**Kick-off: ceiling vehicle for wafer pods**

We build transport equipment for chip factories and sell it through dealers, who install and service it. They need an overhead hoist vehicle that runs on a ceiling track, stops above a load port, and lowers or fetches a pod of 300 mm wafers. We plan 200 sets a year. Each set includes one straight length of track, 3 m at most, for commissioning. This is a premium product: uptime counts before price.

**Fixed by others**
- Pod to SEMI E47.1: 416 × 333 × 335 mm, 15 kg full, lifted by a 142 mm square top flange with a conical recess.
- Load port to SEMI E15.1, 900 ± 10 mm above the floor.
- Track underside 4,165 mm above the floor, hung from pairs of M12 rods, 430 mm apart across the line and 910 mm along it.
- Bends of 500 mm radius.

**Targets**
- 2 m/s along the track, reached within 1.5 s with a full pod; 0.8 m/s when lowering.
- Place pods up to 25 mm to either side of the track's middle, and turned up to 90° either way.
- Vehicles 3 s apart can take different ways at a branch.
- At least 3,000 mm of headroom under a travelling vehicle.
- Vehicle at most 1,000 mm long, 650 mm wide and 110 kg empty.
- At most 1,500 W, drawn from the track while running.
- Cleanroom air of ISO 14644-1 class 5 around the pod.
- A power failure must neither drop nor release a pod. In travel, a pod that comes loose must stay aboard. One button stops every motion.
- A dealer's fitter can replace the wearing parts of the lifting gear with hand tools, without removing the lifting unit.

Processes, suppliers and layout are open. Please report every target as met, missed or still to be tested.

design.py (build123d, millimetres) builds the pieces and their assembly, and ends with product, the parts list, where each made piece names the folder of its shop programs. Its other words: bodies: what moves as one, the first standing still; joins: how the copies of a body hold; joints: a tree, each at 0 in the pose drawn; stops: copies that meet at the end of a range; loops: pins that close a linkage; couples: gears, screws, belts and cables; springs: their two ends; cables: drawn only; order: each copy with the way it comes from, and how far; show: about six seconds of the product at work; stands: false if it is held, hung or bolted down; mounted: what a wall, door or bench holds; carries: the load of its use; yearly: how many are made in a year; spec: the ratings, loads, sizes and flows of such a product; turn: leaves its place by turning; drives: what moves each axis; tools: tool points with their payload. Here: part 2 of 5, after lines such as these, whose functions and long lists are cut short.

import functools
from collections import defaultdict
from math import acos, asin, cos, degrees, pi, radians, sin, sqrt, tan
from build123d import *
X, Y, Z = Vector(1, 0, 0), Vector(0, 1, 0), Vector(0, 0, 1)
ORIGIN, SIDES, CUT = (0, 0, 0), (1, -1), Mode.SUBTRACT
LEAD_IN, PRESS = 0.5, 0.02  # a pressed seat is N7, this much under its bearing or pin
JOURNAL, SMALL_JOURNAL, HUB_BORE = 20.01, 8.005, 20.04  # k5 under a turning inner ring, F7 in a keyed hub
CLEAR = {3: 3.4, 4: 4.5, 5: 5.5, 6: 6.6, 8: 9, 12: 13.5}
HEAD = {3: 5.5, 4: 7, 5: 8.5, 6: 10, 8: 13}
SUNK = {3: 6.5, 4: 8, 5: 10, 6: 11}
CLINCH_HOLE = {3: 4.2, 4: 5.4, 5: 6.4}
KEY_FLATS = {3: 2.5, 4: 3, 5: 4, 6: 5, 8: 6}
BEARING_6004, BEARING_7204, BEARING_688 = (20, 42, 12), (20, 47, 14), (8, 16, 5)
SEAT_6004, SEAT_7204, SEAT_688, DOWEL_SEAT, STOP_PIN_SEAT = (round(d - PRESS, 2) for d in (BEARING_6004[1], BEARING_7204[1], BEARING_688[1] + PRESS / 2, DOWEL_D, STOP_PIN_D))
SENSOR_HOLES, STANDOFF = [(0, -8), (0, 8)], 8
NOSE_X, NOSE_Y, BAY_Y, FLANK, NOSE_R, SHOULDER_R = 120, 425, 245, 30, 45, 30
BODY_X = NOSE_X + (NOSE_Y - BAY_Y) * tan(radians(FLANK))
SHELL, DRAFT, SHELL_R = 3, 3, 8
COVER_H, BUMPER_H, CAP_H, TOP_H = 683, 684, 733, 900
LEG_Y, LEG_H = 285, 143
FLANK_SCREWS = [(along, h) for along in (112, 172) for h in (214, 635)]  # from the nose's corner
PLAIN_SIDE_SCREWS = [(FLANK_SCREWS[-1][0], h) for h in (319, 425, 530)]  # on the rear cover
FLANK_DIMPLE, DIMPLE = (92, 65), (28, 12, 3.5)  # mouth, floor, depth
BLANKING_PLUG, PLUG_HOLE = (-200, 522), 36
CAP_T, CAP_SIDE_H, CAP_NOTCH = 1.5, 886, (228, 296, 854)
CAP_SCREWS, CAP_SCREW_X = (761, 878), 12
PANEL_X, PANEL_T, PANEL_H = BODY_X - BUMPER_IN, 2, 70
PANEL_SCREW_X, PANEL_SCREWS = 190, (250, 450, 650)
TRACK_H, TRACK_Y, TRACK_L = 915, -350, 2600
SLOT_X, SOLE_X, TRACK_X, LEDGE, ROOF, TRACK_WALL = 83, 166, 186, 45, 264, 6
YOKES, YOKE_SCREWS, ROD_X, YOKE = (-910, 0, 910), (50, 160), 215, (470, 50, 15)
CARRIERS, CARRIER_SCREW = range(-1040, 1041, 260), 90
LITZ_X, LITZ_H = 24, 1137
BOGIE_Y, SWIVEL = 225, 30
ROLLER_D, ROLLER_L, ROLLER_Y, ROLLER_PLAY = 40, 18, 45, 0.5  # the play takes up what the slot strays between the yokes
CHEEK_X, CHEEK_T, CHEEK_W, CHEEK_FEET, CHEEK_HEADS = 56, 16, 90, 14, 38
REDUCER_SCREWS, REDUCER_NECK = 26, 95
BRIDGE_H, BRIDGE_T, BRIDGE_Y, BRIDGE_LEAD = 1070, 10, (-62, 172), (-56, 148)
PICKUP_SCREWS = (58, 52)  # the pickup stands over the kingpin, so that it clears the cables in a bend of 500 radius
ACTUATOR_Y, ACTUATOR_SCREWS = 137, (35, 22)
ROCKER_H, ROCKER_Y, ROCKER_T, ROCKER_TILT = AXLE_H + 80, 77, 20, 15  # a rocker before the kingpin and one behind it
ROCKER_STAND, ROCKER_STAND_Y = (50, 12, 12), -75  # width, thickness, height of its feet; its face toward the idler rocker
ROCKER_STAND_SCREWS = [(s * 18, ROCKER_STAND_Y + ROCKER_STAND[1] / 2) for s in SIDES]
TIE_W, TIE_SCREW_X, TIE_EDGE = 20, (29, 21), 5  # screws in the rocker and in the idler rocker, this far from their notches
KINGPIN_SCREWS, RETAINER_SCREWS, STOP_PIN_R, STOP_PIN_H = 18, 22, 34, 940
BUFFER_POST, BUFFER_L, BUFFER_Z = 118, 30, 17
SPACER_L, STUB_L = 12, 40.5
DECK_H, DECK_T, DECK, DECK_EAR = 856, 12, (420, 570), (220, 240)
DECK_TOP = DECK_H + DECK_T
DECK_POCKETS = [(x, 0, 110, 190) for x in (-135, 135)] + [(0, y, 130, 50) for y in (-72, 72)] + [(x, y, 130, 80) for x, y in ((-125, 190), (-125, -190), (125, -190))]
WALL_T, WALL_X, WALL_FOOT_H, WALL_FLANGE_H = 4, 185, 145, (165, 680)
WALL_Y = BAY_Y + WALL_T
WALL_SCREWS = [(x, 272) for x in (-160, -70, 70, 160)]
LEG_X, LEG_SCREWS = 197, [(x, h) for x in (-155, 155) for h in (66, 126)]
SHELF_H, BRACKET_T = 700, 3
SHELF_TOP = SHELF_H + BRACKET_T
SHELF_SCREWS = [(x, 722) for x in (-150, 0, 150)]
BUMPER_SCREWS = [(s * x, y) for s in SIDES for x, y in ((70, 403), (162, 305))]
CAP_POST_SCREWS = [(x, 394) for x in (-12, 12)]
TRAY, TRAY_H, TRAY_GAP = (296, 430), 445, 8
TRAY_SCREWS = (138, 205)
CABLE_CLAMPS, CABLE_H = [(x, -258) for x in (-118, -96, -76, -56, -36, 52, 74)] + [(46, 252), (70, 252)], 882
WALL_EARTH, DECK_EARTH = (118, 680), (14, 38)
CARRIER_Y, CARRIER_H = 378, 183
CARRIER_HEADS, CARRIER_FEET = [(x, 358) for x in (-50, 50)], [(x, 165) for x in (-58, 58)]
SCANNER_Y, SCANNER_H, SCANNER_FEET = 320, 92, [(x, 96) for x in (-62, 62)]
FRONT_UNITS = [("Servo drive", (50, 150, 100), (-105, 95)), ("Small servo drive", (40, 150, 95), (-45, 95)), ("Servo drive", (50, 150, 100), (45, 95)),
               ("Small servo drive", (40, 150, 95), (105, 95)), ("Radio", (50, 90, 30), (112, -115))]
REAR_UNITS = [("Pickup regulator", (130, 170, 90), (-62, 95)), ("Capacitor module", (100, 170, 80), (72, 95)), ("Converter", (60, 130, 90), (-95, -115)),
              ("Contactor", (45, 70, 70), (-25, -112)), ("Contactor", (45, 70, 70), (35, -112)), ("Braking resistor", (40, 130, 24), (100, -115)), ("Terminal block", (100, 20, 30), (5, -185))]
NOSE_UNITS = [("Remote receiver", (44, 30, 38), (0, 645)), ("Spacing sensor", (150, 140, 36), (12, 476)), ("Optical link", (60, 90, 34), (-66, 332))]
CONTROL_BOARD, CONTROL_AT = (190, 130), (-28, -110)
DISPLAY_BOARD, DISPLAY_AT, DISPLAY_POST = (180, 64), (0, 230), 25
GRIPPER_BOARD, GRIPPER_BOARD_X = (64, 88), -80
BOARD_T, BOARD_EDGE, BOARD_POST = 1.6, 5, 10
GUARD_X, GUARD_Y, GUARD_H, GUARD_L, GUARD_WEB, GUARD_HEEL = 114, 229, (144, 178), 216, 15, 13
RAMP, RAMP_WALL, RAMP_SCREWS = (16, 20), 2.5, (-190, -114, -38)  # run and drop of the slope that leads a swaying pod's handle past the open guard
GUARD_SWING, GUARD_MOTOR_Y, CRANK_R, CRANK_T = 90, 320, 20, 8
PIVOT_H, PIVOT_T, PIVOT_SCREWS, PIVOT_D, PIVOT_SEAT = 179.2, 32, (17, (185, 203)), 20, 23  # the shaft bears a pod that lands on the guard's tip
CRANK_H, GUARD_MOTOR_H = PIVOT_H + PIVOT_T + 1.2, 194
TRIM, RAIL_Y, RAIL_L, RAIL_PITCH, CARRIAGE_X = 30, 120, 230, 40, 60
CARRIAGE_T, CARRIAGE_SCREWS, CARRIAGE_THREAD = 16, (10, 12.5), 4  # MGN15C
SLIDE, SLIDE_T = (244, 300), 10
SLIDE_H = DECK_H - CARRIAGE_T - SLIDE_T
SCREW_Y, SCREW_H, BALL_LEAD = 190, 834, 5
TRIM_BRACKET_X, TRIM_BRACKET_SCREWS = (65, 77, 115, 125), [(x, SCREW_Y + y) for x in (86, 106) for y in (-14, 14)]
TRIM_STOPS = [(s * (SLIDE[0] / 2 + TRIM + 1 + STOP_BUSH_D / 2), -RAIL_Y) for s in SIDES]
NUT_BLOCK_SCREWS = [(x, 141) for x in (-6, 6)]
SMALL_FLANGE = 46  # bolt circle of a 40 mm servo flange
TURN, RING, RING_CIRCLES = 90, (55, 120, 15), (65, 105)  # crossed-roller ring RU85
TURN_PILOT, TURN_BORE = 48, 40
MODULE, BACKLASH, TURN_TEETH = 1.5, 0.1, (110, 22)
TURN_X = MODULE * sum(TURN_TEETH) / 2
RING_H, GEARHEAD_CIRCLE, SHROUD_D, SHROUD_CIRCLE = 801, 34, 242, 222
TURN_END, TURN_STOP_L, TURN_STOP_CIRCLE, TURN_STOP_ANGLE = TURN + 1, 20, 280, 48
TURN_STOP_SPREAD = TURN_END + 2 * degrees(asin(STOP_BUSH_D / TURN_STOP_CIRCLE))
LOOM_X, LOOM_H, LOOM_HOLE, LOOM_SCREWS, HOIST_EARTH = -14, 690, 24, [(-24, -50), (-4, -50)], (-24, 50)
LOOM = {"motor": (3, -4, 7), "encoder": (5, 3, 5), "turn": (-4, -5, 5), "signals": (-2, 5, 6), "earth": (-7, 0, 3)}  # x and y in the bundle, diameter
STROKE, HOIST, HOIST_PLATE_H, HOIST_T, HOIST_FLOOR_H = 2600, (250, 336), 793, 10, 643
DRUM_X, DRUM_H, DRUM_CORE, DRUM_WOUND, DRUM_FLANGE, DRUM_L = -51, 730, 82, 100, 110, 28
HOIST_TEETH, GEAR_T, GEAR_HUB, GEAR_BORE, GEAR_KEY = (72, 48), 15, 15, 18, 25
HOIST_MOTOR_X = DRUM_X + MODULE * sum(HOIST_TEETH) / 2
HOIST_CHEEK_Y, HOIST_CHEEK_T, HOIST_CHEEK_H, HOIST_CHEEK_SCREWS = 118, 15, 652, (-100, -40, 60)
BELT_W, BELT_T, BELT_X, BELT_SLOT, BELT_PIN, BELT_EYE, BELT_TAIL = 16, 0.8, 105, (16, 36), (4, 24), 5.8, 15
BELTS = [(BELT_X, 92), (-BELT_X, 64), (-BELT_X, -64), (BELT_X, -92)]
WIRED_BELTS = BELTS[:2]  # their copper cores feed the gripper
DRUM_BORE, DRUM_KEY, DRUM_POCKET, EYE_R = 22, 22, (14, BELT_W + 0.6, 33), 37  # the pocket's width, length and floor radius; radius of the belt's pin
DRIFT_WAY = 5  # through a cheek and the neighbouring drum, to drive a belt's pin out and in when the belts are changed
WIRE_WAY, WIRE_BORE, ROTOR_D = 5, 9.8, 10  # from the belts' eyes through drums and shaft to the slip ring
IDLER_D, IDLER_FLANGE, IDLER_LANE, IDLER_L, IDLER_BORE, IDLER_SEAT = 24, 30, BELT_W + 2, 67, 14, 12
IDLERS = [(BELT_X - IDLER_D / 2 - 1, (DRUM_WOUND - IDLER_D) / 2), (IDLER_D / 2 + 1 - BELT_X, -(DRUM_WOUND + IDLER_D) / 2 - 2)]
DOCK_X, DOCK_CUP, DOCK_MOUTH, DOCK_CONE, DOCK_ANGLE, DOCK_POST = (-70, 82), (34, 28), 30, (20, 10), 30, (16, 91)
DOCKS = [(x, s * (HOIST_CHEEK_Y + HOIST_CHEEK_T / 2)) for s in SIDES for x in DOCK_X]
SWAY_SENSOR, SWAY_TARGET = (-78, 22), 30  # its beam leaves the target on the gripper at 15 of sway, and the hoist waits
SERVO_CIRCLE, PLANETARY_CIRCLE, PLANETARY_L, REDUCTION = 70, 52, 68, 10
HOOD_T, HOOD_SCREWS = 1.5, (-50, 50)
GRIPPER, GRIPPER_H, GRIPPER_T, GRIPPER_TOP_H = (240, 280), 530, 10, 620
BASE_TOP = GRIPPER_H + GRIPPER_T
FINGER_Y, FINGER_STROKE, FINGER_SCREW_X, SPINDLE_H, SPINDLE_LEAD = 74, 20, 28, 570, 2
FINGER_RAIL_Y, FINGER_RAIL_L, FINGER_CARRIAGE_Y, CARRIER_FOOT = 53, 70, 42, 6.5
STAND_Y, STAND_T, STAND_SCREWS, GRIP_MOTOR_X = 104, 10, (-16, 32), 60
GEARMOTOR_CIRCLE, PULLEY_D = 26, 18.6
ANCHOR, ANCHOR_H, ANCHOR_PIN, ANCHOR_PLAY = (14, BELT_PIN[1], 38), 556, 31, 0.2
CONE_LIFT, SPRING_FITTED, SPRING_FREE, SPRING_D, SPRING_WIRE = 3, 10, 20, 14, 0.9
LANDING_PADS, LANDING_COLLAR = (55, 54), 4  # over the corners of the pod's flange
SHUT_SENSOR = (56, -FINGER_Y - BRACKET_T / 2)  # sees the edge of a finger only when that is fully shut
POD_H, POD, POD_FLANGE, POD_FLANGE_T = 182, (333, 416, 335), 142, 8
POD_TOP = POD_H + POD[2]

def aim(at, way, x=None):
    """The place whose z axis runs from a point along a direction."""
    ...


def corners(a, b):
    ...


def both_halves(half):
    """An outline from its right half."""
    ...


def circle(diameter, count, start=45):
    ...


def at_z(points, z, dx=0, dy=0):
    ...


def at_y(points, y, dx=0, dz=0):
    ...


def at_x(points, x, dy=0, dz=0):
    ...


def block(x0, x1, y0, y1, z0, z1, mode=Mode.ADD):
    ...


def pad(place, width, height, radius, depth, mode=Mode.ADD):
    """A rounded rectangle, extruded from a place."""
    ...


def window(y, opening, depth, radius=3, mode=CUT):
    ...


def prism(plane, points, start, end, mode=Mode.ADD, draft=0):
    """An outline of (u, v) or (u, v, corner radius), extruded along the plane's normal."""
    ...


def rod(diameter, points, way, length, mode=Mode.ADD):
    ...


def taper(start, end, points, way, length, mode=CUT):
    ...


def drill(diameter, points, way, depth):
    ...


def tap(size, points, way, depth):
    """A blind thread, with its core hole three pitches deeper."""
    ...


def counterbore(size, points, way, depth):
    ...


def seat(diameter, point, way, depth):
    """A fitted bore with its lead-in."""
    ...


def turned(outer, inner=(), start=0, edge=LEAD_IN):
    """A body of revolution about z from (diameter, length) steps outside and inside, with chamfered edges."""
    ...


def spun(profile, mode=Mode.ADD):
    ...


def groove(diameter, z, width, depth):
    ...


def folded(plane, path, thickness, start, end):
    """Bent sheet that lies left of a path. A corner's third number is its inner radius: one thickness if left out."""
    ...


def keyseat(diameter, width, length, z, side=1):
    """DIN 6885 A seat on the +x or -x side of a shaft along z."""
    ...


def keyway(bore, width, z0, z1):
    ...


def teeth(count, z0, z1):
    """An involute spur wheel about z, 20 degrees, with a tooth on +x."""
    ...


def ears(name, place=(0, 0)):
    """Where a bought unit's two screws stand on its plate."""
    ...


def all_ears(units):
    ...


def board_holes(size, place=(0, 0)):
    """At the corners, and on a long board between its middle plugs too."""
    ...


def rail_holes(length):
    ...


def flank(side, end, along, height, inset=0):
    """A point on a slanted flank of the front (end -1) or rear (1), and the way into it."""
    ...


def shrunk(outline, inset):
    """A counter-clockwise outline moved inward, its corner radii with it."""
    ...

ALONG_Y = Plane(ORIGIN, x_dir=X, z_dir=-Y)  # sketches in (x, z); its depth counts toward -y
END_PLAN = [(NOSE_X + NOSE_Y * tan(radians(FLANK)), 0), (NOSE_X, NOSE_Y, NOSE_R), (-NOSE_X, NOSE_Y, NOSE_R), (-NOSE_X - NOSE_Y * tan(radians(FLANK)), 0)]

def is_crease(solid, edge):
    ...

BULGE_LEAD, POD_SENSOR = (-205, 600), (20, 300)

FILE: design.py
def make_rocker_stand():
    """Carries the idler rocker's pin; the origin lies on the bridge, over the kingpin."""
    (width, thickness, foot), pin_h, boss = ROCKER_STAND, ROCKER_H - BRIDGE_H - BRIDGE_T, 9
    with BuildPart() as stand:
        prism(ALONG_Y, both_halves([(width / 2, 0), (width / 2, foot), (boss, foot, 3.5), (boss, pin_h + boss, 6)]), -ROCKER_STAND_Y - thickness, -ROCKER_STAND_Y)
        drill(8, [(0, ROCKER_STAND_Y, pin_h)], Y, thickness)
        drill(CLEAR[5], at_z(ROCKER_STAND_SCREWS, 0), Z, foot)
    return stand.part


TIE_SCREWS = [(s * x, end * (ROCKER_Y + ROCKER_T / 2)) for end, x in zip(SIDES, TIE_SCREW_X) for s in SIDES]


def make_rocker_tie():
    """Passes under the bridge and makes the two rockers tilt as one."""
    (outer, inner), end = (x + 7 for x in TIE_SCREW_X), ROCKER_Y + ROCKER_T
    half = [(inner, -end), (inner, -ROCKER_Y), (TIE_W / 2, -ROCKER_Y), (TIE_W / 2, ROCKER_Y), (outer, ROCKER_Y), (outer, end)]
    with BuildPart() as tie:
        prism(Plane.XY, both_halves([(u, v, BRACKET_T) for u, v in half]), 0, BRACKET_T)
        drill(CLEAR[4], at_z(TIE_SCREWS, 0), Z, BRACKET_T)
    return tie.part


def make_buffer_post():
    with BuildPart() as post:
        turned([(20, BUFFER_POST)])
        tap(8, [ORIGIN], Z, 17)
        tap(8, [(0, 0, BUFFER_POST)], -Z, 17)
    return post.part


# Frame

TRIM_SENSOR = (-51, 168)


def make_deck():
    with BuildPart() as deck:
        half = [(DECK_EAR[0], -DECK[1] / 2, 3), (DECK_EAR[0], -DECK_EAR[1], 3), (DECK[0] / 2, 10 - DECK_EAR[1], 10)]
        half += [(x, -y, r) for x, y, r in half[::-1]]
        prism(Plane.XY, half + [(-x, -y, r) for x, y, r in half], 0, DECK_T)
        pad(Pos(), 130, 60, 20, DECK_T, CUT)
        for x, y, width, length in DECK_POCKETS:
            pad(Pos(x, y, 5), width, length, 12, DECK_T, CUT)
        for end in SIDES:
            seat(30, (0, end * BOGIE_Y, DECK_T), -Z, DECK_T)
            counterbore(6, at_z(corners(KINGPIN_SCREWS, KINGPIN_SCREWS), 0, dy=end * BOGIE_Y), Z, DECK_T)
            drill(6, [(x, end * y, 0) for x, y in WALL_SCREWS], Z, DECK_T)
            drill(CLEAR[4], [(x, end * RAIL_Y, 0) for x in rail_holes(RAIL_L)], Z, DECK_T)
        drill(CLEAR[5], at_z(TRIM_BRACKET_SCREWS, 0), Z, DECK_T)
        drill(6, at_z(TRIM_STOPS, 0), Z, DECK_T)
        drill(4, at_z([DECK_EARTH], 0), Z, DECK_T)
        drill(3, at_z(SENSOR_HOLES, 0, *TRIM_SENSOR), Z, DECK_T)
    return deck.part


WALL_CABLE_WAYS, CABLE_WAY = [(s * 163, h) for s in SIDES for h in (BULGE_LEAD[1], 812)], (24, 40, 8)
PIVOT_HOLES = [(GUARD_X + s * PIVOT_SCREWS[0], h) for h in PIVOT_SCREWS[1] for s in SIDES]  # the lower pair holds the motor bracket too


def make_end_frame():
    """The wall at the rear of the bay, with flanges for the deck, the cover and the leg."""
    inset = SHELL + DIMPLE[2]
    tip, _ = flank(1, 1, FLANK_SCREWS[0][0] - 14, 0, inset)
    corner = BODY_X - inset / cos(radians(FLANK))
    with BuildPart() as frame:
        folded(Plane.XY, [(-tip.X, tip.Y), (-corner, BAY_Y), (corner, BAY_Y), (tip.X, tip.Y)], WALL_T, *WALL_FLANGE_H)
        folded(Plane.YZ, [(LEG_Y, DECK_H), (BAY_Y, DECK_H), (BAY_Y, WALL_FOOT_H), (LEG_Y - 0.5, WALL_FOOT_H), (LEG_Y - 0.5, 50)], WALL_T, -WALL_X, WALL_X)
        for s in SIDES:
            places = [flank(s, 1, along, h, inset) for along, h in FLANK_SCREWS + PLAIN_SIDE_SCREWS]
            drill(4, [p for p, _ in places], places[0][1], WALL_T)
            middle, inward = flank(s, 1, 100, sum(WALL_FLANGE_H) / 2, inset)
            pad(aim(middle, inward, Z), 360, 116, 10, WALL_T, CUT)
        drill(CLEAR[6], at_z(WALL_SCREWS, DECK_H), -Z, WALL_T)
        drill(CLINCH_HOLE[5], at_y(LEG_SCREWS, LEG_Y - 0.5), Y, WALL_T)
        drill(3, at_y(SCANNER_FEET, LEG_Y - 0.5), Y, WALL_T)
        drill(CLINCH_HOLE[5], at_y(corners(*TRAY_SCREWS), BAY_Y, dz=TRAY_H) + at_y(SHELF_SCREWS, BAY_Y), Y, WALL_T)
        drill(4, at_y(CARRIER_FEET + [WALL_EARTH] + [(s * PANEL_SCREW_X, h) for s in SIDES for h in PANEL_SCREWS], BAY_Y), Y, WALL_T)
        drill(CLEAR[5], at_y(PIVOT_HOLES, BAY_Y), Y, WALL_T)
        window(BAY_Y, (GUARD_X - 4, GUARD_X + 34, CRANK_H - 1, CRANK_H + 18), WALL_T)
        for x, h in WALL_CABLE_WAYS:
            pad(aim((x, BAY_Y, h), Y), *CABLE_WAY, WALL_T, CUT)
    return frame.part


def make_shelf():
    with BuildPart() as shelf:
        folded(Plane.YZ, [(WALL_Y, SHELF_H + 32), (WALL_Y, SHELF_H), (NOSE_Y, SHELF_H)], BRACKET_T, -WALL_X, WALL_X)
        prism(Plane.XY, shrunk(END_PLAN, 10), SHELF_H, CAP_H, Mode.INTERSECT)
        pad(Pos(0, 308, SHELF_H), 264, 72, 12, BRACKET_T, CUT)
        drill(CLEAR[5], at_y(SHELF_SCREWS, WALL_Y), Y, BRACKET_T)
        drill(CLINCH_HOLE[4], at_z(BUMPER_SCREWS + CAP_POST_SCREWS, SHELF_H), Z, BRACKET_T)
        drill(CLEAR[4], at_z(CARRIER_HEADS, SHELF_H), Z, BRACKET_T)
    return shelf.part


def make_cap_post():
    face = NOSE_Y - CAP_T
    with BuildPart() as post:
        folded(Plane.YZ, [(384, SHELF_TOP), (face, SHELF_TOP), (face, TOP_H - 10)], BRACKET_T, -22, 22)
        drill(CLEAR[4], at_z(CAP_POST_SCREWS, SHELF_TOP), Z, BRACKET_T)
        drill(CLINCH_HOLE[4], [(s * CAP_SCREW_X, face, h) for s in SIDES for h in CAP_SCREWS], -Y, BRACKET_T)
    return post.part


def tray(units):
    pad(Pos(), *TRAY, 6, BRACKET_T)
    drill(CLEAR[5], at_z(corners(*TRAY_SCREWS), 0), Z, BRACKET_T)
    drill(CLINCH_HOLE[4], at_z(all_ears(units), 0), Z, BRACKET_T)


def make_control_tray():
    with BuildPart() as plate:
        tray(FRONT_UNITS)
        drill(3, at_z(board_holes(CONTROL_BOARD, CONTROL_AT), 0), Z, BRACKET_T)
    return plate.part


def make_power_tray():
    with BuildPart() as plate:
        tray(REAR_UNITS)
    return plate.part


def make_sensor_carrier():
    """Stands behind the front nose, from the end frame up to the shelf."""
    with BuildPart() as carrier:
        folded(Plane.YZ, [(-348, SHELF_H), (-CARRIER_Y, SHELF_H), (-CARRIER_Y, CARRIER_H), (-WALL_Y - BRACKET_T, CARRIER_H), (-WALL_Y - BRACKET_T, 156)], BRACKET_T, -70, 70)
        window(-CARRIER_Y, (-100, 100, CARRIER_H + 12, 570), BRACKET_T, 5, Mode.ADD)
        drill(CLINCH_HOLE[4], at_y(all_ears(NOSE_UNITS), -CARRIER_Y), Y, BRACKET_T)
        drill(3, at_y(board_holes(DISPLAY_BOARD, DISPLAY_AT), -CARRIER_Y), Y, BRACKET_T)
        window(-CARRIER_Y, (-10, 50, 275, 385), BRACKET_T, 10)
        window(-CARRIER_Y, (-45, 45, 568, 610), BRACKET_T, 10)
        drill(CLINCH_HOLE[4], [(x, -y, SHELF_H) for x, y in CARRIER_HEADS], -Z, BRACKET_T)
        drill(CLEAR[4], at_y(CARRIER_FEET, -WALL_Y), -Y, BRACKET_T)
    return carrier.part


def make_scanner_bracket():
    foot, face = 0.5 - LEG_Y - WALL_T, PANEL_T - SCANNER_Y
    with BuildPart() as bracket:
        folded(Plane.XY, [(72, foot), (44, foot), (44, face), (-44, face), (-44, foot), (-72, foot)], PANEL_T, 60, 132)
        window(-SCANNER_Y, (-20, 20, SCANNER_H - 75, SCANNER_H + 75), PANEL_T, 4, Mode.ADD)
        drill(CLEAR[3], at_y(SCANNER_FEET, foot), -Y, PANEL_T)
        drill(CLINCH_HOLE[4], at_y(ears("Obstacle scanner"), face, dz=SCANNER_H), -Y, PANEL_T)
    return bracket.part


# Drop guards; the origin lies on the pivot


def make_guard():
    height, end = GUARD_H[1] - GUARD_H[0], GUARD_HEEL + 1
    with BuildPart() as guard:
        folded(Plane.YZ, [(GUARD_HEEL, height), (-GUARD_WEB, height), (-GUARD_WEB, 0), (GUARD_HEEL, 0)], PANEL_T, -GUARD_L, end)
        prism(Plane.XY, [(end, -GUARD_WEB), (end, GUARD_HEEL, 12), (-GUARD_L, GUARD_HEEL, 3), (-GUARD_L, -GUARD_WEB)], 0, height, Mode.INTERSECT)
        drill(PIVOT_D, [ORIGIN], Z, height)
        drill(CLEAR[3], [(x, 0, 0) for x in RAMP_SCREWS], Z, PANEL_T)
        drill(8, [(x, 0, height) for x in RAMP_SCREWS], -Z, PANEL_T)  # for the driver
    return guard.part


def ramp_body(inset):
    """A wedge under the guard as a solid, 1 proud of its web, and inset from its outer face."""
    (run, drop), crest = RAMP, -GUARD_WEB - 1
    with BuildPart() as body:
        prism(Plane.XY, shrunk([(-GUARD_L, crest, 4), (-GUARD_HEEL, crest, 4), (-GUARD_HEEL, 10, 4), (-GUARD_L, 10, 4)], inset), 0, inset - drop, draft=1)
        prism(Plane.YZ, shrunk([(20, drop), (crest - run - 1, drop), (crest + run - 1, -drop, 4), (20, -drop)], inset), -GUARD_L - 1, 0, Mode.INTERSECT)
    return body.part


def make_guard_ramp():
    creases = lambda solid: [e for e in solid.edges() if e.center().Z < -RAMP_WALL and is_crease(solid, e)]
    with BuildPart() as hollow:
        add(ramp_body(RAMP_WALL))
        fillet(creases(hollow.part), RAMP_WALL / 2)
        taper(6, 6.6, [(x, 0, 0) for x in RAMP_SCREWS], -Z, RAMP[1] - 1)
        fillet(creases(hollow.part), RAMP_WALL / 4)  # the bosses' roots
    with BuildPart() as ramp:
        add(ramp_body(0))
        add(hollow.part, mode=CUT)
        taper(2.4, 2.1, [(x, 0, 0) for x in RAMP_SCREWS], -Z, RAMP[1] - 4)
    return ramp.part


GUARD_GROOVE = CRANK_H + CRANK_T - GUARD_H[0] + 2  # for the DIN 6799 clip by which the guard hangs on its crank


def make_guard_shaft():
    with BuildPart() as shaft:
        turned([(PIVOT_D - 0.04, GUARD_GROOVE - CRANK_T), (7.96, CRANK_T + 5)])
        drill(8, [(0, 0, GUARD_GROOVE)], Z, 0.8)
        rod(6, [(0, 0, GUARD_GROOVE)], Z, 0.8)
        block(3.5, 5, -5, 5, GUARD_GROOVE - CRANK_T + 0.5, GUARD_GROOVE + 5, CUT)
    return shaft.part


def make_pivot_block():
    back = BAY_Y - GUARD_Y
    with BuildPart() as pivot:
        prism(Plane.XY, [(24, back, 1), (-24, back, 1), (-24, -5, 4), (-9, -15, 6), (9, -15, 6), (24, -5, 4)], 0, PIVOT_T)
        seat(PIVOT_SEAT, (0, 0, PIVOT_T), -Z, PIVOT_T)
        tap(5, at_y(PIVOT_HOLES, back, -GUARD_X, -PIVOT_H), -Y, 14)
    return pivot.part


def make_crank():
    """The pin stands on -x; the set screw comes from +x onto the shaft's flat. The broad end rests on the pivot bush's flange."""
    with BuildPart() as crank:
        prism(Plane.XY, [(13, -12, 8), (13, 12, 8), (-CRANK_R - 6, 6, 5), (-CRANK_R - 6, -6, 5)], 0, CRANK_T)
        seat(8, ORIGIN, Z, CRANK_T)
        drill(5, [(-CRANK_R, 0, 0)], Z, CRANK_T)
        drill(4, [(0, 0, CRANK_T / 2)], X, 13)
    return crank.part


def make_guard_link():
    length = GUARD_MOTOR_Y - GUARD_Y
    with BuildPart() as link:
        pad(Pos(0, length / 2, 0), 16, length + 16, 8, BRACKET_T)
        drill(6, [ORIGIN, (0, length, 0)], Z, BRACKET_T)
    return link.part


def make_motor_bracket():
    with BuildPart() as bracket:
        top = GUARD_MOTOR_H + PANEL_T
        folded(Plane.YZ, [(GUARD_MOTOR_Y + 19, top), (WALL_Y, top), (WALL_Y, top - 24)], PANEL_T, GUARD_X - 23, GUARD_X + 23)
        drill(CLEAR[5], at_y(PIVOT_HOLES[:2], WALL_Y), Y, PANEL_T)
        drill(16.2, [(GUARD_X, GUARD_MOTOR_Y, top)], -Z, PANEL_T)
        drill(CLEAR[3], at_z(circle(GEARMOTOR_CIRCLE, 2, 0), top, GUARD_X, GUARD_MOTOR_Y), -Z, PANEL_T)
    return bracket.part


# Side trim and turn

CARRIAGE_HOLES = [(x + u, y + v) for x, y in corners(CARRIAGE_X, RAIL_Y) for u, v in corners(*CARRIAGE_SCREWS)]
SMALL_FLANGE_HOLES = circle(SMALL_FLANGE, 2)
BALL_NUT_HOLES = circle(32, 2, 0)
TURN_SENSOR = (-92, 0)
SLIDE_STOP, *HOIST_STOPS = [circle(TURN_STOP_CIRCLE, 1, TURN_STOP_ANGLE - s * TURN_STOP_SPREAD)[0] for s in (0, *SIDES)]


def make_slide_plate():
    with BuildPart() as plate:
        pad(Pos(), *SLIDE, 10, SLIDE_T)
        seat(TURN_PILOT, ORIGIN, Z, SLIDE_T)
        counterbore(5, at_z(circle(RING_CIRCLES[0], 4), SLIDE_T), -Z, SLIDE_T)
        counterbore(3, at_z(CARRIAGE_HOLES, 0), Z, SLIDE_T)
        drill(4, at_z(NUT_BLOCK_SCREWS, 0), Z, SLIDE_T)
        drill(3, at_z(SENSOR_HOLES, 0, *TURN_SENSOR), Z, SLIDE_T)
        drill(8, [(TURN_SENSOR[0] - 18, 0, 0)], Z, SLIDE_T)
        drill(6, at_z([SLIDE_STOP], 0), Z, SLIDE_T)
        for x, y in corners(75, 58):
            pad(Pos(x, y, 3), 74, 76, 10, SLIDE_T, CUT)
    return plate.part


def make_nut_block():
    """Joins the ball nut to the slide plate; the origin lies on the screw, which runs along x."""
    sole = SLIDE_H + SLIDE_T - SCREW_H
    with BuildPart() as nut_block:
        prism(Plane.YZ, [(22, -18, 3), (22, 18, 3), (-22, 18, 3), (-30, sole + 8, 5), (-56, sole + 8, 1), (-56, sole), (-22, sole, 5), (-22, -18, 3)], -12, 12)
        seat(22, (12, 0, 0), -X, 24)
        tap(4, at_x(BALL_NUT_HOLES, 12), -X, 10)
        drill(CLEAR[4], at_z(NUT_BLOCK_SCREWS, sole, dy=-SCREW_Y), Z, 8)
    return nut_block.part


def make_trim_bracket():
    """Holds the screw's bearing and the motor in line under the deck."""
    x0, x1, x2, x3 = TRIM_BRACKET_X
    top = DECK_H - SCREW_H
    with BuildPart() as bracket:
        pad(Pos((x0 + x3) / 2, 0, -top), x3 - x0, 46, 1, 2 * top)
        block(x1, x2, -23, 23, -top, 12, CUT)
        drill(5, at_z(TRIM_BRACKET_SCREWS, top, dy=-SCREW_Y), -Z, 10)
        for x, way, wall in ((x0, X, x1 - x0), (x3, -X, x3 - x2)):
            drill(22, [(x, 0, 0)], way, wall)
            seat(30, (x, 0, 0), way, 6)
            tap(4, at_x(SMALL_FLANGE_HOLES[:1], x), way, wall)
            drill(4, at_x(SMALL_FLANGE_HOLES[1:], x), way, wall)
    return bracket.part


TURN_GEAR_FACE, TURN_PINION_FACE = (2, 12), (13, 24)


def make_turn_gear():
    """Stands still between the slide plate and the ring's inner race."""
    with BuildPart() as gear:
        turned([(RING[0] - 0.04, 3), (76, 14), (TURN_PILOT - 0.04, 3)], start=-3)
        teeth(TURN_TEETH[0], *TURN_GEAR_FACE)
        drill(TURN_BORE, [(0, 0, -3)], Z, 20)
        drill(CLEAR[5], at_z(circle(RING_CIRCLES[0], 4), 0), Z, 14)
    return gear.part


SHROUD_SCREWS = circle(SHROUD_CIRCLE, 3, 60)


def make_turn_shroud():
    """Closes the gap between hoist plate and slide plate round the gears."""
    height = SLIDE_H - HOIST_PLATE_H - HOIST_T - 1.5
    with BuildPart() as shroud:
        turned([(SHROUD_D, height)], [(SHROUD_D - 4, height)], edge=0)
        rod(19, at_z(SHROUD_SCREWS, 0), Z, BRACKET_T)
        drill(5, at_z(SHROUD_SCREWS, 0), Z, BRACKET_T)
    return shroud.part


def make_loom_bracket():
    """Grips the turn's cables low in the hoist. From here to the deck's clamps 500 lie free, and twist 180 degrees a metre at most."""
    with BuildPart() as bracket:
        folded(Plane.YZ, [(20, LOOM_H), (-34, LOOM_H), (-34, HOIST_PLATE_H), (-60, HOIST_PLATE_H)], PANEL_T, LOOM_X - 18, LOOM_X + 18)
        drill(LOOM_HOLE, [(LOOM_X, 0, LOOM_H)], -Z, PANEL_T)
        drill(CLEAR[4], at_z(LOOM_SCREWS, HOIST_PLATE_H), -Z, PANEL_T)
    return bracket.part


def make_turn_pinion():
    with BuildPart() as pinion:
        turned([(24, TURN_PINION_FACE[0] + 1)])
        teeth(TURN_TEETH[1], *TURN_PINION_FACE)
        seat(10, ORIGIN, Z, TURN_PINION_FACE[1])
        drill(4, [(0, 0, 7)], X, 12)
    return pinion.part


# Hoist


def hood_screws(width):
    return [(s * width / 2, y) for s in SIDES for y in HOOD_SCREWS]


def make_hoist_plate():
    with BuildPart() as plate:
        pad(Pos(), *HOIST, 6, HOIST_T)
        drill(RING[1] + 0.1, [(0, 0, HOIST_T)], -Z, 2)
        drill(90, [(0, 0, HOIST_T)], -Z, 3)
        drill(60, [ORIGIN], Z, HOIST_T)
        drill(5, at_z(circle(RING_CIRCLES[1], 4), 0), Z, HOIST_T)
        drill(4, at_z(SHROUD_SCREWS + LOOM_SCREWS + [HOIST_EARTH], 0), Z, HOIST_T)
        drill(3, at_z(SENSOR_HOLES, 0, *SWAY_SENSOR), Z, HOIST_T)
        drill(8, at_z([TURN_SENSOR], 0), Z, HOIST_T)  # the turn's home mark
        drill(6, at_z(HOIST_STOPS, 0), Z, HOIST_T)
        seat(26, (TURN_X, 0, 0), Z, HOIST_T)
        drill(CLEAR[4], at_z(circle(GEARHEAD_CIRCLE, 4), 0, TURN_X), Z, HOIST_T)
        counterbore(5, [(x, s * (HOIST_CHEEK_Y + HOIST_CHEEK_T / 2), HOIST_T) for s in SIDES for x in HOIST_CHEEK_SCREWS], -Z, HOIST_T)
        for x, y in hood_screws(HOIST[0]):
            tap(4, [(x, y, HOIST_T / 2)], X * (-x / abs(x)), 8)
    return plate.part


def hoist_cheek(side):
    """A side of the hoist frame from y = 0 outward; z = 0 lies at the drum shaft."""
    top, sole, way = HOIST_PLATE_H - DRUM_H, HOIST_CHEEK_H - DRUM_H, Y * side
    prism(ALONG_Y, [(-112, top, 2), (-112, sole, 8), (108, sole, 8), (108, top, 2)], *sorted((0, -side * HOIST_CHEEK_T)))
    drill(36, [(DRUM_X, 0, 0)], way, HOIST_CHEEK_T)
    seat(SEAT_6004, (DRUM_X, 0, 0), way, BEARING_6004[2])
    drill(IDLER_SEAT, at_y(IDLERS, 0), way, HOIST_CHEEK_T)
    drill(DRIFT_WAY, [(DRUM_X, 0, -EYE_R)], way, HOIST_CHEEK_T)
    tap(5, [(x, side * HOIST_CHEEK_T / 2, top) for x in HOIST_CHEEK_SCREWS], -Z, 14)
    tap(5, [(x, side * HOIST_CHEEK_T / 2, sole) for x in DOCK_X], Z, 14)


def make_gear_cheek():
    with BuildPart() as cheek:
        hoist_cheek(-1)
        seat(40, (HOIST_MOTOR_X, 0, 0), -Y, HOIST_CHEEK_T)
        drill(CLEAR[5], at_y(circle(PLANETARY_CIRCLE, 4), 0, HOIST_MOTOR_X), -Y, HOIST_CHEEK_T)
    return cheek.part


SLIP_RING_HOLES, LIMIT_SENSOR = circle(54, 2, 90), (20, -40)


def make_slip_ring_cheek():
    with BuildPart() as cheek:
        hoist_cheek(1)
        window(0, (0, 70, -22, 34), HOIST_CHEEK_T, 10)
        window(0, (-22, 2, 51, 80), HOIST_CHEEK_T, 5)
        drill(4, at_y(SLIP_RING_HOLES, 0, DRUM_X), Y, HOIST_CHEEK_T)
        tap(3, at_y([(-8, 0), (8, 0)], 0, *LIMIT_SENSOR), Y, 8)
    return cheek.part


GEAR_Y, GEAR_L = HOIST_CHEEK_Y + BEARING_6004[2], GEAR_HUB + GEAR_T  # where the gears' hubs begin, and their length
DRUM_SHOULDER, DRUM_JOURNAL = HOIST_CHEEK_Y - SPACER_L - 2 * DRUM_L, HOIST_CHEEK_Y - 0.5
BELT_PIN_SEAT, ROTOR_SEAT = BELT_PIN[0] - PRESS, ROTOR_D - PRESS


def make_drum_shaft():
    """Steps down toward both ends, so that each bearing is pressed along its own width only."""
    start, end = 0.5 - GEAR_Y - GEAR_L, HOIST_CHEEK_Y + HOIST_CHEEK_T
    drum_seat = (DRUM_BORE - 0.03, DRUM_JOURNAL - DRUM_SHOULDER)
    with BuildPart() as shaft:
        turned([(GEAR_BORE - 0.03, GEAR_L), (JOURNAL, BEARING_6004[2]), drum_seat, (28, 2 * DRUM_SHOULDER), drum_seat, (JOURNAL, end - DRUM_JOURNAL)], start=start, edge=0.3)
        keyseat(GEAR_BORE, 6, GEAR_KEY, -GEAR_Y - GEAR_L / 2)
        for x, y in BELTS:
            keyseat(DRUM_BORE, 6, DRUM_KEY, y, x / BELT_X)
        tap(6, [(0, 0, start)], Z, 15)
        drill(WIRE_BORE, [(0, 0, end)], -Z, end - WIRED_BELTS[-1][1] + WIRE_WAY)
        drill(ROTOR_SEAT, [(0, 0, end)], -Z, 12)
        for x, y in WIRED_BELTS:
            drill(WIRE_WAY, [(0, 0, y)], X * (-x / BELT_X), DRUM_BORE)
    return shaft.part

def make_drum():
    """The belt's eye lies in the pocket opposite the keyway, on a pin through both flanges."""
    width, length, floor = DRUM_POCKET
    with BuildPart() as drum:
        turned([(36, 2.5), (DRUM_FLANGE, 3), (DRUM_CORE, BELT_W + 1), (DRUM_FLANGE, 3), (36, 2.5)], [(DRUM_BORE, DRUM_L)], start=-DRUM_L / 2, edge=0.3)
        keyway(DRUM_BORE, 6, -DRUM_L / 2, DRUM_L / 2)
        drill(16, at_z(circle(57, 4), -DRUM_L / 2), Z, DRUM_L)
        pad(aim((-floor, 0, 0), -X), width, length, 3.2, DRUM_CORE / 2 - floor, CUT)
        drill(BELT_PIN_SEAT, [(-EYE_R, 0, -DRUM_L / 2)], Z, DRUM_L)
        drill(DRIFT_WAY, [(EYE_R, 0, -DRUM_L / 2)], Z, DRUM_L)
        drill(WIRE_WAY, [ORIGIN], -X, floor)
    return drum.part


def make_drum_spacer():
    with BuildPart() as spacer:
        turned([(26.5, SPACER_L)], [(DRUM_BORE + 0.1, SPACER_L)], edge=0.3)
    return spacer.part


def make_drum_gear():
    with BuildPart() as gear:
        turned([(26.5, 1.5), (34, GEAR_HUB - 0.5)])
        teeth(HOIST_TEETH[0], GEAR_HUB, GEAR_L)
        seat(GEAR_BORE, ORIGIN, Z, GEAR_L)
        keyway(GEAR_BORE, 6, 0, GEAR_L)
        drill(22, at_z(circle(68, 6, 0), GEAR_HUB), Z, GEAR_T)  # two of them lie in line with the belts' pins
    return gear.part


def make_hoist_pinion():
    with BuildPart() as pinion:
        turned([(30, GEAR_HUB + 1)])
        teeth(HOIST_TEETH[1], GEAR_HUB, GEAR_L)
        seat(14, ORIGIN, Z, GEAR_L)
        keyway(14, 5, 0, GEAR_L)
    return pinion.part


IDLER_LANES = [HOIST_CHEEK_Y - y - IDLER_LANE / 2 for _, y in BELTS[:2]]


def make_belt_idler():
    """Has a flanged lane for an outer and for an inner belt, and so fits in all four places."""
    neck = IDLER_LANES[0] - 3
    with BuildPart() as idler:
        turned([(20, neck), (IDLER_FLANGE, IDLER_L - neck - 0.4)], [(IDLER_BORE, IDLER_L - 0.4)])
        for z in IDLER_LANES:
            groove(IDLER_FLANGE, z, IDLER_LANE, (IDLER_FLANGE - IDLER_D) / 2)
    return idler.part


def dock_rise(diameter):
    """Height of the docking taper from a diameter to the cone's tip."""
    return (diameter - DOCK_CONE[1]) / 2 / tan(radians(DOCK_ANGLE))


def make_dock_cup():
    """Catches a cone of the gripper from 10 aside. The origin lies in its mouth."""
    with BuildPart() as cup:
        turned([DOCK_CUP])
        taper(DOCK_MOUTH, DOCK_CONE[1], [ORIGIN], Z, dock_rise(DOCK_MOUTH))
        drill(SUNK[5], [ORIGIN], Z, DOCK_CUP[1] - 4)
        drill(CLEAR[5], [ORIGIN], Z, DOCK_CUP[1])
    return cup.part


def make_idler_pin():
    """The origin lies on the shoulder that seats on the cheek."""
    spigot = HOIST_CHEEK_T - 0.5
    with BuildPart() as pin:
        turned([(IDLER_SEAT - 0.03, spigot), (IDLER_BORE - 0.1, IDLER_L), (18, 3)], start=-spigot, edge=0.3)
        tap(6, [(0, 0, -spigot)], Z, 15)
    return pin.part


def hood(size, depth):
    """A folded box, open toward +z, that laps a plate's edges, with a slot that each belt clears as it sways."""
    a, b, bend = size[0] / 2 + HOOD_T, size[1] / 2 + HOOD_T + 0.5, 2 * HOOD_T + 0.5
    folded(ALONG_Y, [(-a, depth), (-a, 0), (a, 0), (a, depth)], HOOD_T, bend - b, b - bend)
    folded(Plane.YZ, [(-b, depth), (-b, 0), (b, 0), (b, depth)], HOOD_T, bend - a, a - bend)
    for x, y in BELTS:
        pad(Pos(x, y, 0), *BELT_SLOT, 5, HOOD_T, CUT)
    for x, y in hood_screws(size[0]):
        drill(CLEAR[4], [(x, y, depth - 5)], X * (x / abs(x)), HOOD_T)


def make_hoist_cover():
    with BuildPart() as cover:
        hood(HOIST, HOIST_PLATE_H + HOIST_T - HOIST_FLOOR_H)
        drill(12, at_z([(LIMIT_SENSOR[0], HOIST_CHEEK_Y - 5), SWAY_SENSOR], 0), Z, HOOD_T)
        drill(DOCK_CUP[0] + 2, at_z(DOCKS, 0), Z, HOOD_T)
    return cover.part


# Gripper


def make_gripper_cover():
    with BuildPart() as cover:
        hood(GRIPPER, GRIPPER_TOP_H - GRIPPER_H)
        drill(DOCK_POST[0] + 1, at_z(DOCKS, 0), Z, HOOD_T)
    return cover.part


def make_dock_post():
    with BuildPart() as post:
        turned([DOCK_POST])
        tap(6, [ORIGIN], Z, 14)
        tap(6, [(0, 0, DOCK_POST[1])], -Z, 14)
    return post.part


def make_gripper_base():
    with BuildPart() as base:
        pad(Pos(), *GRIPPER, 6, GRIPPER_T)
        seat(16, (0, 0, GRIPPER_T), -Z, GRIPPER_T)
        for x, y in corners(FINGER_SCREW_X, FINGER_Y + FINGER_STROKE / 2 + 1.5):
            pad(Pos(x, y, 0), 30, FINGER_STROKE + 10, 4.5, GRIPPER_T, CUT)
        for s in SIDES:
            counterbore(4, [(0, s * FINGER_RAIL_Y + y, 0) for y in rail_holes(FINGER_RAIL_L)] + [(s * x, s * (STAND_Y + STAND_T / 2), 0) for x in STAND_SCREWS], Z, GRIPPER_T)
        drill(CLEAR[6], at_z(BELTS + DOCKS, 0), Z, GRIPPER_T)
        drill(8, at_z(corners(*LANDING_PADS), 0), Z, GRIPPER_T)
        drill(3, at_z(board_holes(GRIPPER_BOARD), 0, GRIPPER_BOARD_X) + at_z(SENSOR_HOLES, 0, *SHUT_SENSOR), Z, GRIPPER_T)
        for x, y in hood_screws(GRIPPER[0]):
            tap(4, [(x, y, GRIPPER_T / 2)], X * (-x / abs(x)), 8)
    return base.part


def make_belt_anchor():
    """A clevis for the belt's eye, on the screw by which that corner of the gripper is levelled."""
    depth, width, height = ANCHOR
    half, fork, floor = width / 2, (BELT_W + 1) / 2, ANCHOR_PIN - 7
    with BuildPart() as anchor:
        side = [(half, 0, 1), (half, height, 1), (fork, height, 1), (fork, floor, 3.2)]
        prism(Plane.YZ, side + [(-y, z, r) for y, z, r in side[::-1]], -depth / 2, depth / 2)
        drill(BELT_PIN_SEAT, [(0, -half, ANCHOR_PIN)], Y, width)
        tap(6, [ORIGIN], Z, 19)
    return anchor.part


LEAD_NUT_HOLES = circle(22, 2, 0)


def make_finger_carrier():
    """Rides on a carriage; the origin lies on the spindle, in the face that takes the finger."""
    sole = BASE_TOP + CARRIAGE_T - SPINDLE_H
    with BuildPart() as carrier:
        prism(Plane.XY, [(38, 0, 1), (-38, 0, 1), (-38, -12, 1), (-18, -12, 5), (-18, -50, 3), (18, -50, 3), (18, -12, 5), (38, -12, 1)], sole, 12)
        block(-40, 40, -52, -12, sole + CARRIER_FOOT, 12, CUT)
        drill(CLEAR[3], at_z(corners(*CARRIAGE_SCREWS[::-1]), sole, dy=FINGER_CARRIAGE_Y - FINGER_Y), Z, CARRIER_FOOT)
        drill(14, [ORIGIN], -Y, 12)
        drill(CLEAR[3], at_y(LEAD_NUT_HOLES, 0), -Y, 12)
        drill(5, [(s * FINGER_SCREW_X, 0, 0) for s in SIDES], -Y, 12)
    return carrier.part


def make_finger():
    """Hooks 15 under the pod's flange; its two prongs rise through the base."""
    sole = POD_TOP - POD_FLANGE_T - BRACKET_T - SPINDLE_H
    with BuildPart() as finger:
        folded(Plane.YZ, [(-18, sole), (BRACKET_T, sole), (BRACKET_T, 10)], BRACKET_T, -40, 40)
        window(0, (-16, 16, GRIPPER_H - SPINDLE_H - 3, 20), BRACKET_T)
        drill(CLEAR[5], [(s * FINGER_SCREW_X, 0, 0) for s in SIDES], Y, BRACKET_T)
    return finger.part


def make_spindle_stand():
    sole = BASE_TOP - SPINDLE_H
    with BuildPart() as stand:
        window(0, (-24, GRIP_MOTOR_X + 20, sole, 18), STAND_T, 2, Mode.ADD)
        drill(13, [ORIGIN], Y, STAND_T)
        seat(SEAT_688, ORIGIN, Y, BEARING_688[2])
        seat(16, (GRIP_MOTOR_X, 0, 0), Y, STAND_T)
        counterbore(3, at_y(circle(GEARMOTOR_CIRCLE, 2, 0), STAND_T, GRIP_MOTOR_X), -Y, STAND_T)
        tap(4, [(x, STAND_T / 2, sole) for x in STAND_SCREWS], Z, 12)
    return stand.part


CONE_GROOVE = 28  # above the cone's shoulder, for a DIN 6799 clip


def make_centre_cone():
    with BuildPart() as cone:
        spun([(0, -20), (7, -20), (17, -10), (17, -0.5), (16.5, 0), (3.95, 0), (3.95, CONE_GROOVE), (3, CONE_GROOVE), (3, CONE_GROOVE + 0.8), (3.95, CONE_GROOVE + 0.8),
              (3.95, 31.5), (3.45, 32), (0, 32)])
    return cone.part


def make_cone_bush():
    with BuildPart() as bush:
        turned([(16.05, 3), (20, 9)], [(8, 12)], start=-3, edge=0.3)
    return bush.part


def make_cone_spring():
    with BuildPart() as spring:
        turned([(SPRING_D, SPRING_FITTED)], [(SPRING_D - 2 * SPRING_WIRE, SPRING_FITTED)], edge=0)
    return spring.part


def bare_board(size):
    with BuildPart() as board:
        Box(*size, BOARD_T, align=(Align.CENTER, Align.CENTER, Align.MIN))
        drill(3.2, at_z(board_holes(size), 0), Z, BOARD_T)
    return board.part


def make_control_board():
    return bare_board(CONTROL_BOARD)


def make_display_board():
    return bare_board(DISPLAY_BOARD)


def make_gripper_board():
    return bare_board(GRIPPER_BOARD)


# Standard parts


def socket(size, top, depth):
    prism(Plane.XY, circle(size / cos(radians(30)), 6, 0), top - depth, top, CUT)


def shank(size, length):
    tip = min(0.12 * size, 0.6)
    return [(0, -length), (size / 2 - tip, -length), (size / 2, tip - length), (size / 2, 0)]


def make_cap_screw(size, length):
    radius = HEAD[size] / 2
    with BuildPart() as screw:
        spun(shank(size, length) + [(radius, 0), (radius, 0.9 * size), (0.9 * radius, size), (0, size)])
        socket(KEY_FLATS[size], size, 0.55 * size)
    return screw.part


def make_hex_screw(size, length, flats, height):
    with BuildPart() as screw:
        spun(shank(size, length) + [(0, 0)])
        prism(Plane.XY, circle(flats / cos(radians(30)), 6, 0), 0, height)
    return screw.part


def make_button_screw(size, length):
    radius, height = 0.95 * size, 0.55 * size
    with BuildPart() as screw:
        spun(shank(size, length) + [(radius, 0), (radius, 0.15 * height), (0.9 * radius, 0.4 * height), (0.45 * radius, height), (0, height)])
        socket(0.6 * size, height, 0.6 * height)
    return screw.part


def make_tapping_screw():
    with BuildPart() as screw:
        spun([(0, -9.5), (0.3, -9.5), (1.45, -7.2), (1.45, 0), (2.75, 0), (2.75, 1.4), (1.8, 2.4), (0, 2.4)])
        socket(2, 2.4, 1.3)
    return screw.part


def make_set_screw(size, length):
    with BuildPart() as screw:
        spun(shank(size, length) + [(0, 0)])
        socket(size / 2, 0, size / 2)
    return screw.part


def make_shoulder_screw(diameter, length, size, thread, head=(HEAD[6], 5)):
    """The origin lies on the shoulder that seats."""
    with BuildPart() as screw:
        turned([(size, thread), (diameter - 0.04, length), head], start=-thread, edge=0.2)
        socket(diameter / 2, length + head[1], 3)
    return screw.part


def make_round(diameter, length, bore=0, start=0, edge=0):
    """A rod, pin, foot, sleeve or ring."""
    with BuildPart() as part:
        turned([(diameter, length)], [(bore, length)], start, edge)
    return part.part


def make_nut(size, flats, height):
    with BuildPart() as nut:
        prism(Plane.XY, circle(flats / cos(radians(30)), 6, 0), 0, height)
        drill(size, [ORIGIN], Z, height)
    return nut.part


def make_keeper_nut():
    with BuildPart() as nut:
        add(make_nut(6, 10, 5.2))
        taper(9.4, 8, [(0, 0, 5.2)], Z, 1.8, Mode.ADD)
        drill(6, [ORIGIN], Z, 7)
    return nut.part


def make_clinch_nut(size, diameter, height):
    with BuildPart() as nut:
        turned([(CLINCH_HOLE[size], 0.9), (diameter, height)], [(size, height + 0.9)], -0.9, 0)
    return nut.part


def make_grommet(hole):
    with BuildPart() as grommet:
        turned([(hole + 5, 2), (hole, PANEL_T), (hole + 2, 2)], [(hole - 4, PANEL_T + 4)], start=-2)
    return grommet.part


def make_slot_grommet():
    width, height, radius = CABLE_WAY
    with BuildPart() as grommet:
        for lip, z, depth, mode in ((2, -2, 2, Mode.ADD), (0, 0, WALL_T, Mode.ADD), (0.7, WALL_T, 1.5, Mode.ADD), (-1.5, -2, WALL_T + 4, CUT)):
            pad(Pos(0, 0, z), width + 2 * lip, height + 2 * lip, radius + lip, depth, mode)
    return grommet.part


def make_ring_grommet():
    return make_round(TURN_PILOT + 0.6, 8, TURN_BORE - 2, edge=1.5)


def make_loom_grommet():
    with BuildPart() as grommet:
        turned([(LOOM_HOLE + 5, 6), (LOOM_HOLE, PANEL_T), (LOOM_HOLE + 2, 2)], start=-6)
        for x, y, diameter in LOOM.values():
            drill(diameter + 0.2, [(x, y, -6)], Z, 10)
    return grommet.part


def make_blanking_plug():
    with BuildPart() as blank:
        turned([(PLUG_HOLE + 6, 7), (PLUG_HOLE, PANEL_T), (PLUG_HOLE + 2, 2)], start=-7)
        drill(PLUG_HOLE - 4, [(0, 0, -4)], Z, 8)
    return blank.part


def make_earth_lug():
    with BuildPart() as lug:
        turned([(9, 1)], [(4.3, 1)], edge=0)
        block(3, 8, -2, 2, 0, 1)
        rod(4.6, [(7, 0, 2.5)], X, 7)
    return lug.part


def make_cable_clamp():
    with BuildPart() as clamp:
        pad(Pos(), 19, 19, 2, 2)
        window(-5, (-7, 7, 0, CABLE_H - DECK_TOP + 7), 10, 6, Mode.ADD)
        drill(8.4, [(0, -5, CABLE_H - DECK_TOP)], Y, 10)
    return clamp.part


def make_board_post(length):
    with BuildPart() as post:
        prism(Plane.XY, circle(5.5 / cos(radians(30)), 6, 0), 0, length)
        rod(3, [ORIGIN], -Z, 5)
        drill(3, [(0, 0, length)], -Z, 7)
    return post.part


def make_key(width, length):
    with BuildPart() as key:
        pad(aim(ORIGIN, X), width, length, width / 2, width)
    return key.part


def make_clip():
    with BuildPart() as clip:
        turned([(12, 0.7)], [(6, 0.7)], edge=0)
        block(0, 7, -2.6, 2.6, 0, 0.7, CUT)
    return clip.part


def make_inner_ring(bore, outside, width):
    return make_round(bore + 0.32 * (outside - bore), width, bore)


def make_outer_ring(bore, outside, width):
    return make_round(outside, width, bore + 0.32 * (outside - bore) + 0.4)


def make_pivot_bush(shaft=PIVOT_D, housing=PIVOT_SEAT):
    with BuildPart() as bush:
        turned([(housing + 6, 1), (housing + 0.08, 9)], [(shaft + 0.03, 10)], start=-1, edge=0.2)
    return bush.part


# Bought units


def make_roller_tyre():
    return make_round(ROLLER_D, ROLLER_L - 3, 16.2, 1.5, 1)


def make_buffer():
    with BuildPart() as buffer:
        turned([(8, 14), (36, BUFFER_L)], start=-14)
        fillet(buffer.edges().sort_by(Axis.Z)[-1], 1)
    return buffer.part


def octagon(width, cut):
    half = width / 2
    quarter = [(half, half - cut), (half - cut, half)]
    return [tuple(Vector(p).rotate(Axis.Z, 90 * k))[:2] for k in range(4) for p in quarter]


def make_servo_stator():
    with BuildPart() as stator:
        prism(Plane.XY, octagon(60, 17), -90, 0)
        pad(Pos(0, 0, -8), 60, 60, 4, 8)
        rod(49.96, [ORIGIN], Z, 3)
        block(-12, 12, 29, 44, -66, -34)
        drill(CLEAR[5], at_z(circle(SERVO_CIRCLE, 4), 0), -Z, 8)
        drill(14.2, [(0, 0, 3)], -Z, 93)
        drill(31, [(0, 0, -14)], -Z, 62)
    return stator.part


def make_servo_rotor():
    with BuildPart() as rotor:
        turned([(14, 70), (30, 60), (14, 45)], start=-145)
    return rotor.part


def make_servo_brake():
    with BuildPart() as brake:
        prism(Plane.XY, octagon(60, 17), -128, -90)
        drill(14.2, [(0, 0, -90)], -Z, 38)
    return brake.part


def make_servo_encoder():
    with BuildPart() as encoder:
        turned([(54, 32)], start=-160, edge=2)
        drill(14.2, [(0, 0, -128)], -Z, 18)
    return encoder.part


def make_bevel_case():
    with BuildPart() as case:
        pad(aim((-40, 0, 0), X), 64, 64, 4, 40 + CHEEK_X)
        rod(56, [ORIGIN], -Y, REDUCER_NECK)
        pad(aim((0, -REDUCER_NECK, 0), Y), 60, 60, 4, 12)
        drill(32.2, [(-40, 0, 0)], X, 40 + CHEEK_X)
        drill(24.2, [ORIGIN], -Y, REDUCER_NECK)
        drill(50, [(0, -REDUCER_NECK, 0)], Y, 3.5)
        drill(5, at_y(circle(SERVO_CIRCLE, 4), -REDUCER_NECK), Y, 12)
        drill(5, at_x(corners(REDUCER_SCREWS, REDUCER_SCREWS), CHEEK_X), -X, 12)
    return case.part


def make_bevel_output():
    with BuildPart() as sleeve:
        turned([(27, 19.9), (32, 94), (27, 5.9)], [(HUB_BORE, 119.8)], start=-59.9, edge=0.1)
        keyway(20, 6, -60, 30)
    return sleeve.part


def make_reducer_input(length):
    """Clamp hub and pinion shaft; the origin lies in the motor's flange."""
    with BuildPart() as hub:
        turned([(24, length - 4.2)], start=4)
        drill(14, [ORIGIN], Z, 31)
        block(0, 12, -0.5, 0.5, 0, 24, CUT)
    return hub.part


def make_planetary_case():
    with BuildPart() as case:
        turned([(60, PLANETARY_L), (39.96, 3)], [(50, 3.5), (24.2, 33.5), (44.2, 28), (17.2, 6)], -PLANETARY_L, 0)
        pad(Pos(0, 0, -PLANETARY_L), 60.5, 60.5, 4, 12)
        drill(50, [(0, 0, -PLANETARY_L)], Z, 3.5)
        drill(24.2, [(0, 0, -PLANETARY_L)], Z, 12)
        drill(5, at_z(circle(SERVO_CIRCLE, 4), -PLANETARY_L), Z, 12)
        drill(5, at_z(circle(PLANETARY_CIRCLE, 4), 0), -Z, 12)
    return case.part


def make_planetary_output():
    neck = GEAR_Y - HOIST_CHEEK_Y
    with BuildPart() as carrier:
        turned([(44, 26), (17, neck + 4), (13.98, GEAR_L - 0.5)], start=-30, edge=0.2)
        block(5, 9, -2.49, 2.49, neck + 2, neck + 2 + GEAR_KEY)
        drill(6, [(0, 0, neck + GEAR_L - 0.5)], -Z, 15)
    return carrier.part


def small_servo_body(top):
    prism(Plane.XY, octagon(40, 13), top - 70, top)
    block(-8, 8, -28, -19, top - 50, top - 30)


def make_trim_stator():
    with BuildPart() as stator:
        small_servo_body(0)
        pad(Pos(0, 0, -5), 40, 40, 3, 5)
        rod(29.96, [ORIGIN], Z, 2.5)
        drill(CLEAR[4], at_z(SMALL_FLANGE_HOLES, 0), -Z, 5)
        drill(8.2, [(0, 0, 2.5)], -Z, 63)
        drill(19, [(0, 0, -9)], -Z, 32)
    return stator.part


def make_trim_rotor():
    with BuildPart() as rotor:
        turned([(8, 20), (18, 30), (8, 35)], start=-60)
    return rotor.part


def make_turn_motor():
    with BuildPart() as motor:
        pad(Pos(0, 0, -55), 40, 40, 4, 55)
        small_servo_body(-55)
        rod(25.96, [ORIGIN], Z, 3)
        drill(10.2, [(0, 0, 3)], -Z, 34)
        drill(4, at_z(circle(GEARHEAD_CIRCLE, 4), 0), -Z, 8)
    return motor.part


def make_output_shaft(diameter, length, flat):
    with BuildPart() as shaft:
        turned([(diameter - 0.02, length + 30)], start=-30)
        block(diameter / 2 - 0.5, diameter, -diameter, diameter, length - flat, length, CUT)
    return shaft.part


def make_gearmotor():
    with BuildPart() as motor:
        turned([(26, 12), (30, 35), (32, 28), (15.96, 2)], start=-75)
        drill(8.2, [(0, 0, 2)], -Z, 33)
        drill(3, at_z(circle(GEARMOTOR_CIRCLE, 2, 0), 0), -Z, 8)
    return motor.part


def make_rocker_actuator():
    """The origin lies in its shaft's face; z runs along the shaft, y is up."""
    sole = BRIDGE_H + BRIDGE_T - ROCKER_H
    with BuildPart() as actuator:
        pad(Pos(0, 0, -70), 56, -2 * sole, 12, 70)
        block(-42, 42, sole, sole + 5, -65, -5)
        drill(CLEAR[5], at_y(corners(*ACTUATOR_SCREWS), sole, dz=-35), Y, 5)
        drill(10.2, [ORIGIN], -Z, 31)
    return actuator.part


def make_pickup():
    with BuildPart() as pickup:
        pad(Pos(), 100, 120, 4, 80)
        pad(Pos(), 132, 120, 4, 6)
        for s in SIDES:
            block(s * (LITZ_X - 15), s * (LITZ_X + 15), -60, 60, 32, 80, CUT)
        drill(CLEAR[5], at_z(corners(*PICKUP_SCREWS), 0), Z, 6)
    return pickup.part


def make_litz_carrier():
    drop = LITZ_H - TRACK_H - ROOF
    with BuildPart() as carrier:
        pad(Pos(0, 0, -4), 124, 230, 6, 4)
        for s in SIDES:
            block(s * LITZ_X - 2, s * LITZ_X + 2, -115, 115, drop, -2)
            rod(18, [(s * LITZ_X, -115, drop)], Y, 230)
            drill(14, [(s * LITZ_X, -115, drop)], Y, 230)
            drill(CLEAR[5], [(s * YOKE_SCREWS[0], s * CARRIER_SCREW, 0)], -Z, 4)
    return carrier.part


def make_rail(length):
    with BuildPart() as rail:
        block(-length / 2, length / 2, -7.5, 7.5, 0, 10)
        drill(2.4, [(-length / 2, s * 7.5, 7) for s in SIDES], X, length)
        drill(4, [(x, 0, 0) for x in rail_holes(length)], Z, 8)
    return rail.part


def make_carriage():
    with BuildPart() as carriage:
        block(-21, 21, -16, 16, 4, CARRIAGE_T)
        block(-21, 21, -7.55, 7.55, 0, 10.05, CUT)
        rod(2.3, [(-21, s * 7.5, 7) for s in SIDES], X, 42)
        drill(3, at_z(corners(*CARRIAGE_SCREWS), CARRIAGE_T), -Z, CARRIAGE_THREAD)
    return carriage.part


def make_ball_screw():
    with BuildPart() as screw:
        turned([(12, 110), (SMALL_JOURNAL, 40)], start=-52)
    return screw.part


def make_ball_nut():
    with BuildPart() as nut:
        turned([(21.96, 24), (40, 8)], [(12.1, 32)], start=-12)
        block(-20, 20, -14, 14, -12, 20, Mode.INTERSECT)
        drill(CLEAR[4], at_z(BALL_NUT_HOLES, 12), Z, 8)
    return nut.part


def make_support_housing():
    with BuildPart() as housing:
        pad(Pos(0, 0, -7), 42, 42, 3, 7)
        rod(29.96, [ORIGIN], Z, 5.5)
        drill(14.2, [(0, 0, -7)], Z, 13)
        drill(CLEAR[4], at_z(SMALL_FLANGE_HOLES, 0), -Z, 7)
    return housing.part


def make_turn_inner_race():
    with BuildPart() as race:
        turned([(87.8, RING[2])], [(RING[0], RING[2])])
        drill(5, at_z(circle(RING_CIRCLES[0], 4), 0), Z, RING[2])
    return race.part


def make_turn_outer_race():
    with BuildPart() as race:
        turned([(RING[1], RING[2])], [(88, RING[2])])
        counterbore(5, at_z(circle(RING_CIRCLES[1], 4), RING[2]), -Z, RING[2])
    return race.part


def make_slip_ring():
    with BuildPart() as case:
        turned([(64, 3), (34, 26)])
        drill(28, [ORIGIN], Z, 1)
        drill(ROTOR_D + 0.2, [ORIGIN], Z, 25)
        drill(CLEAR[4], at_z(SLIP_RING_HOLES, 0), Z, 3)
    return case.part
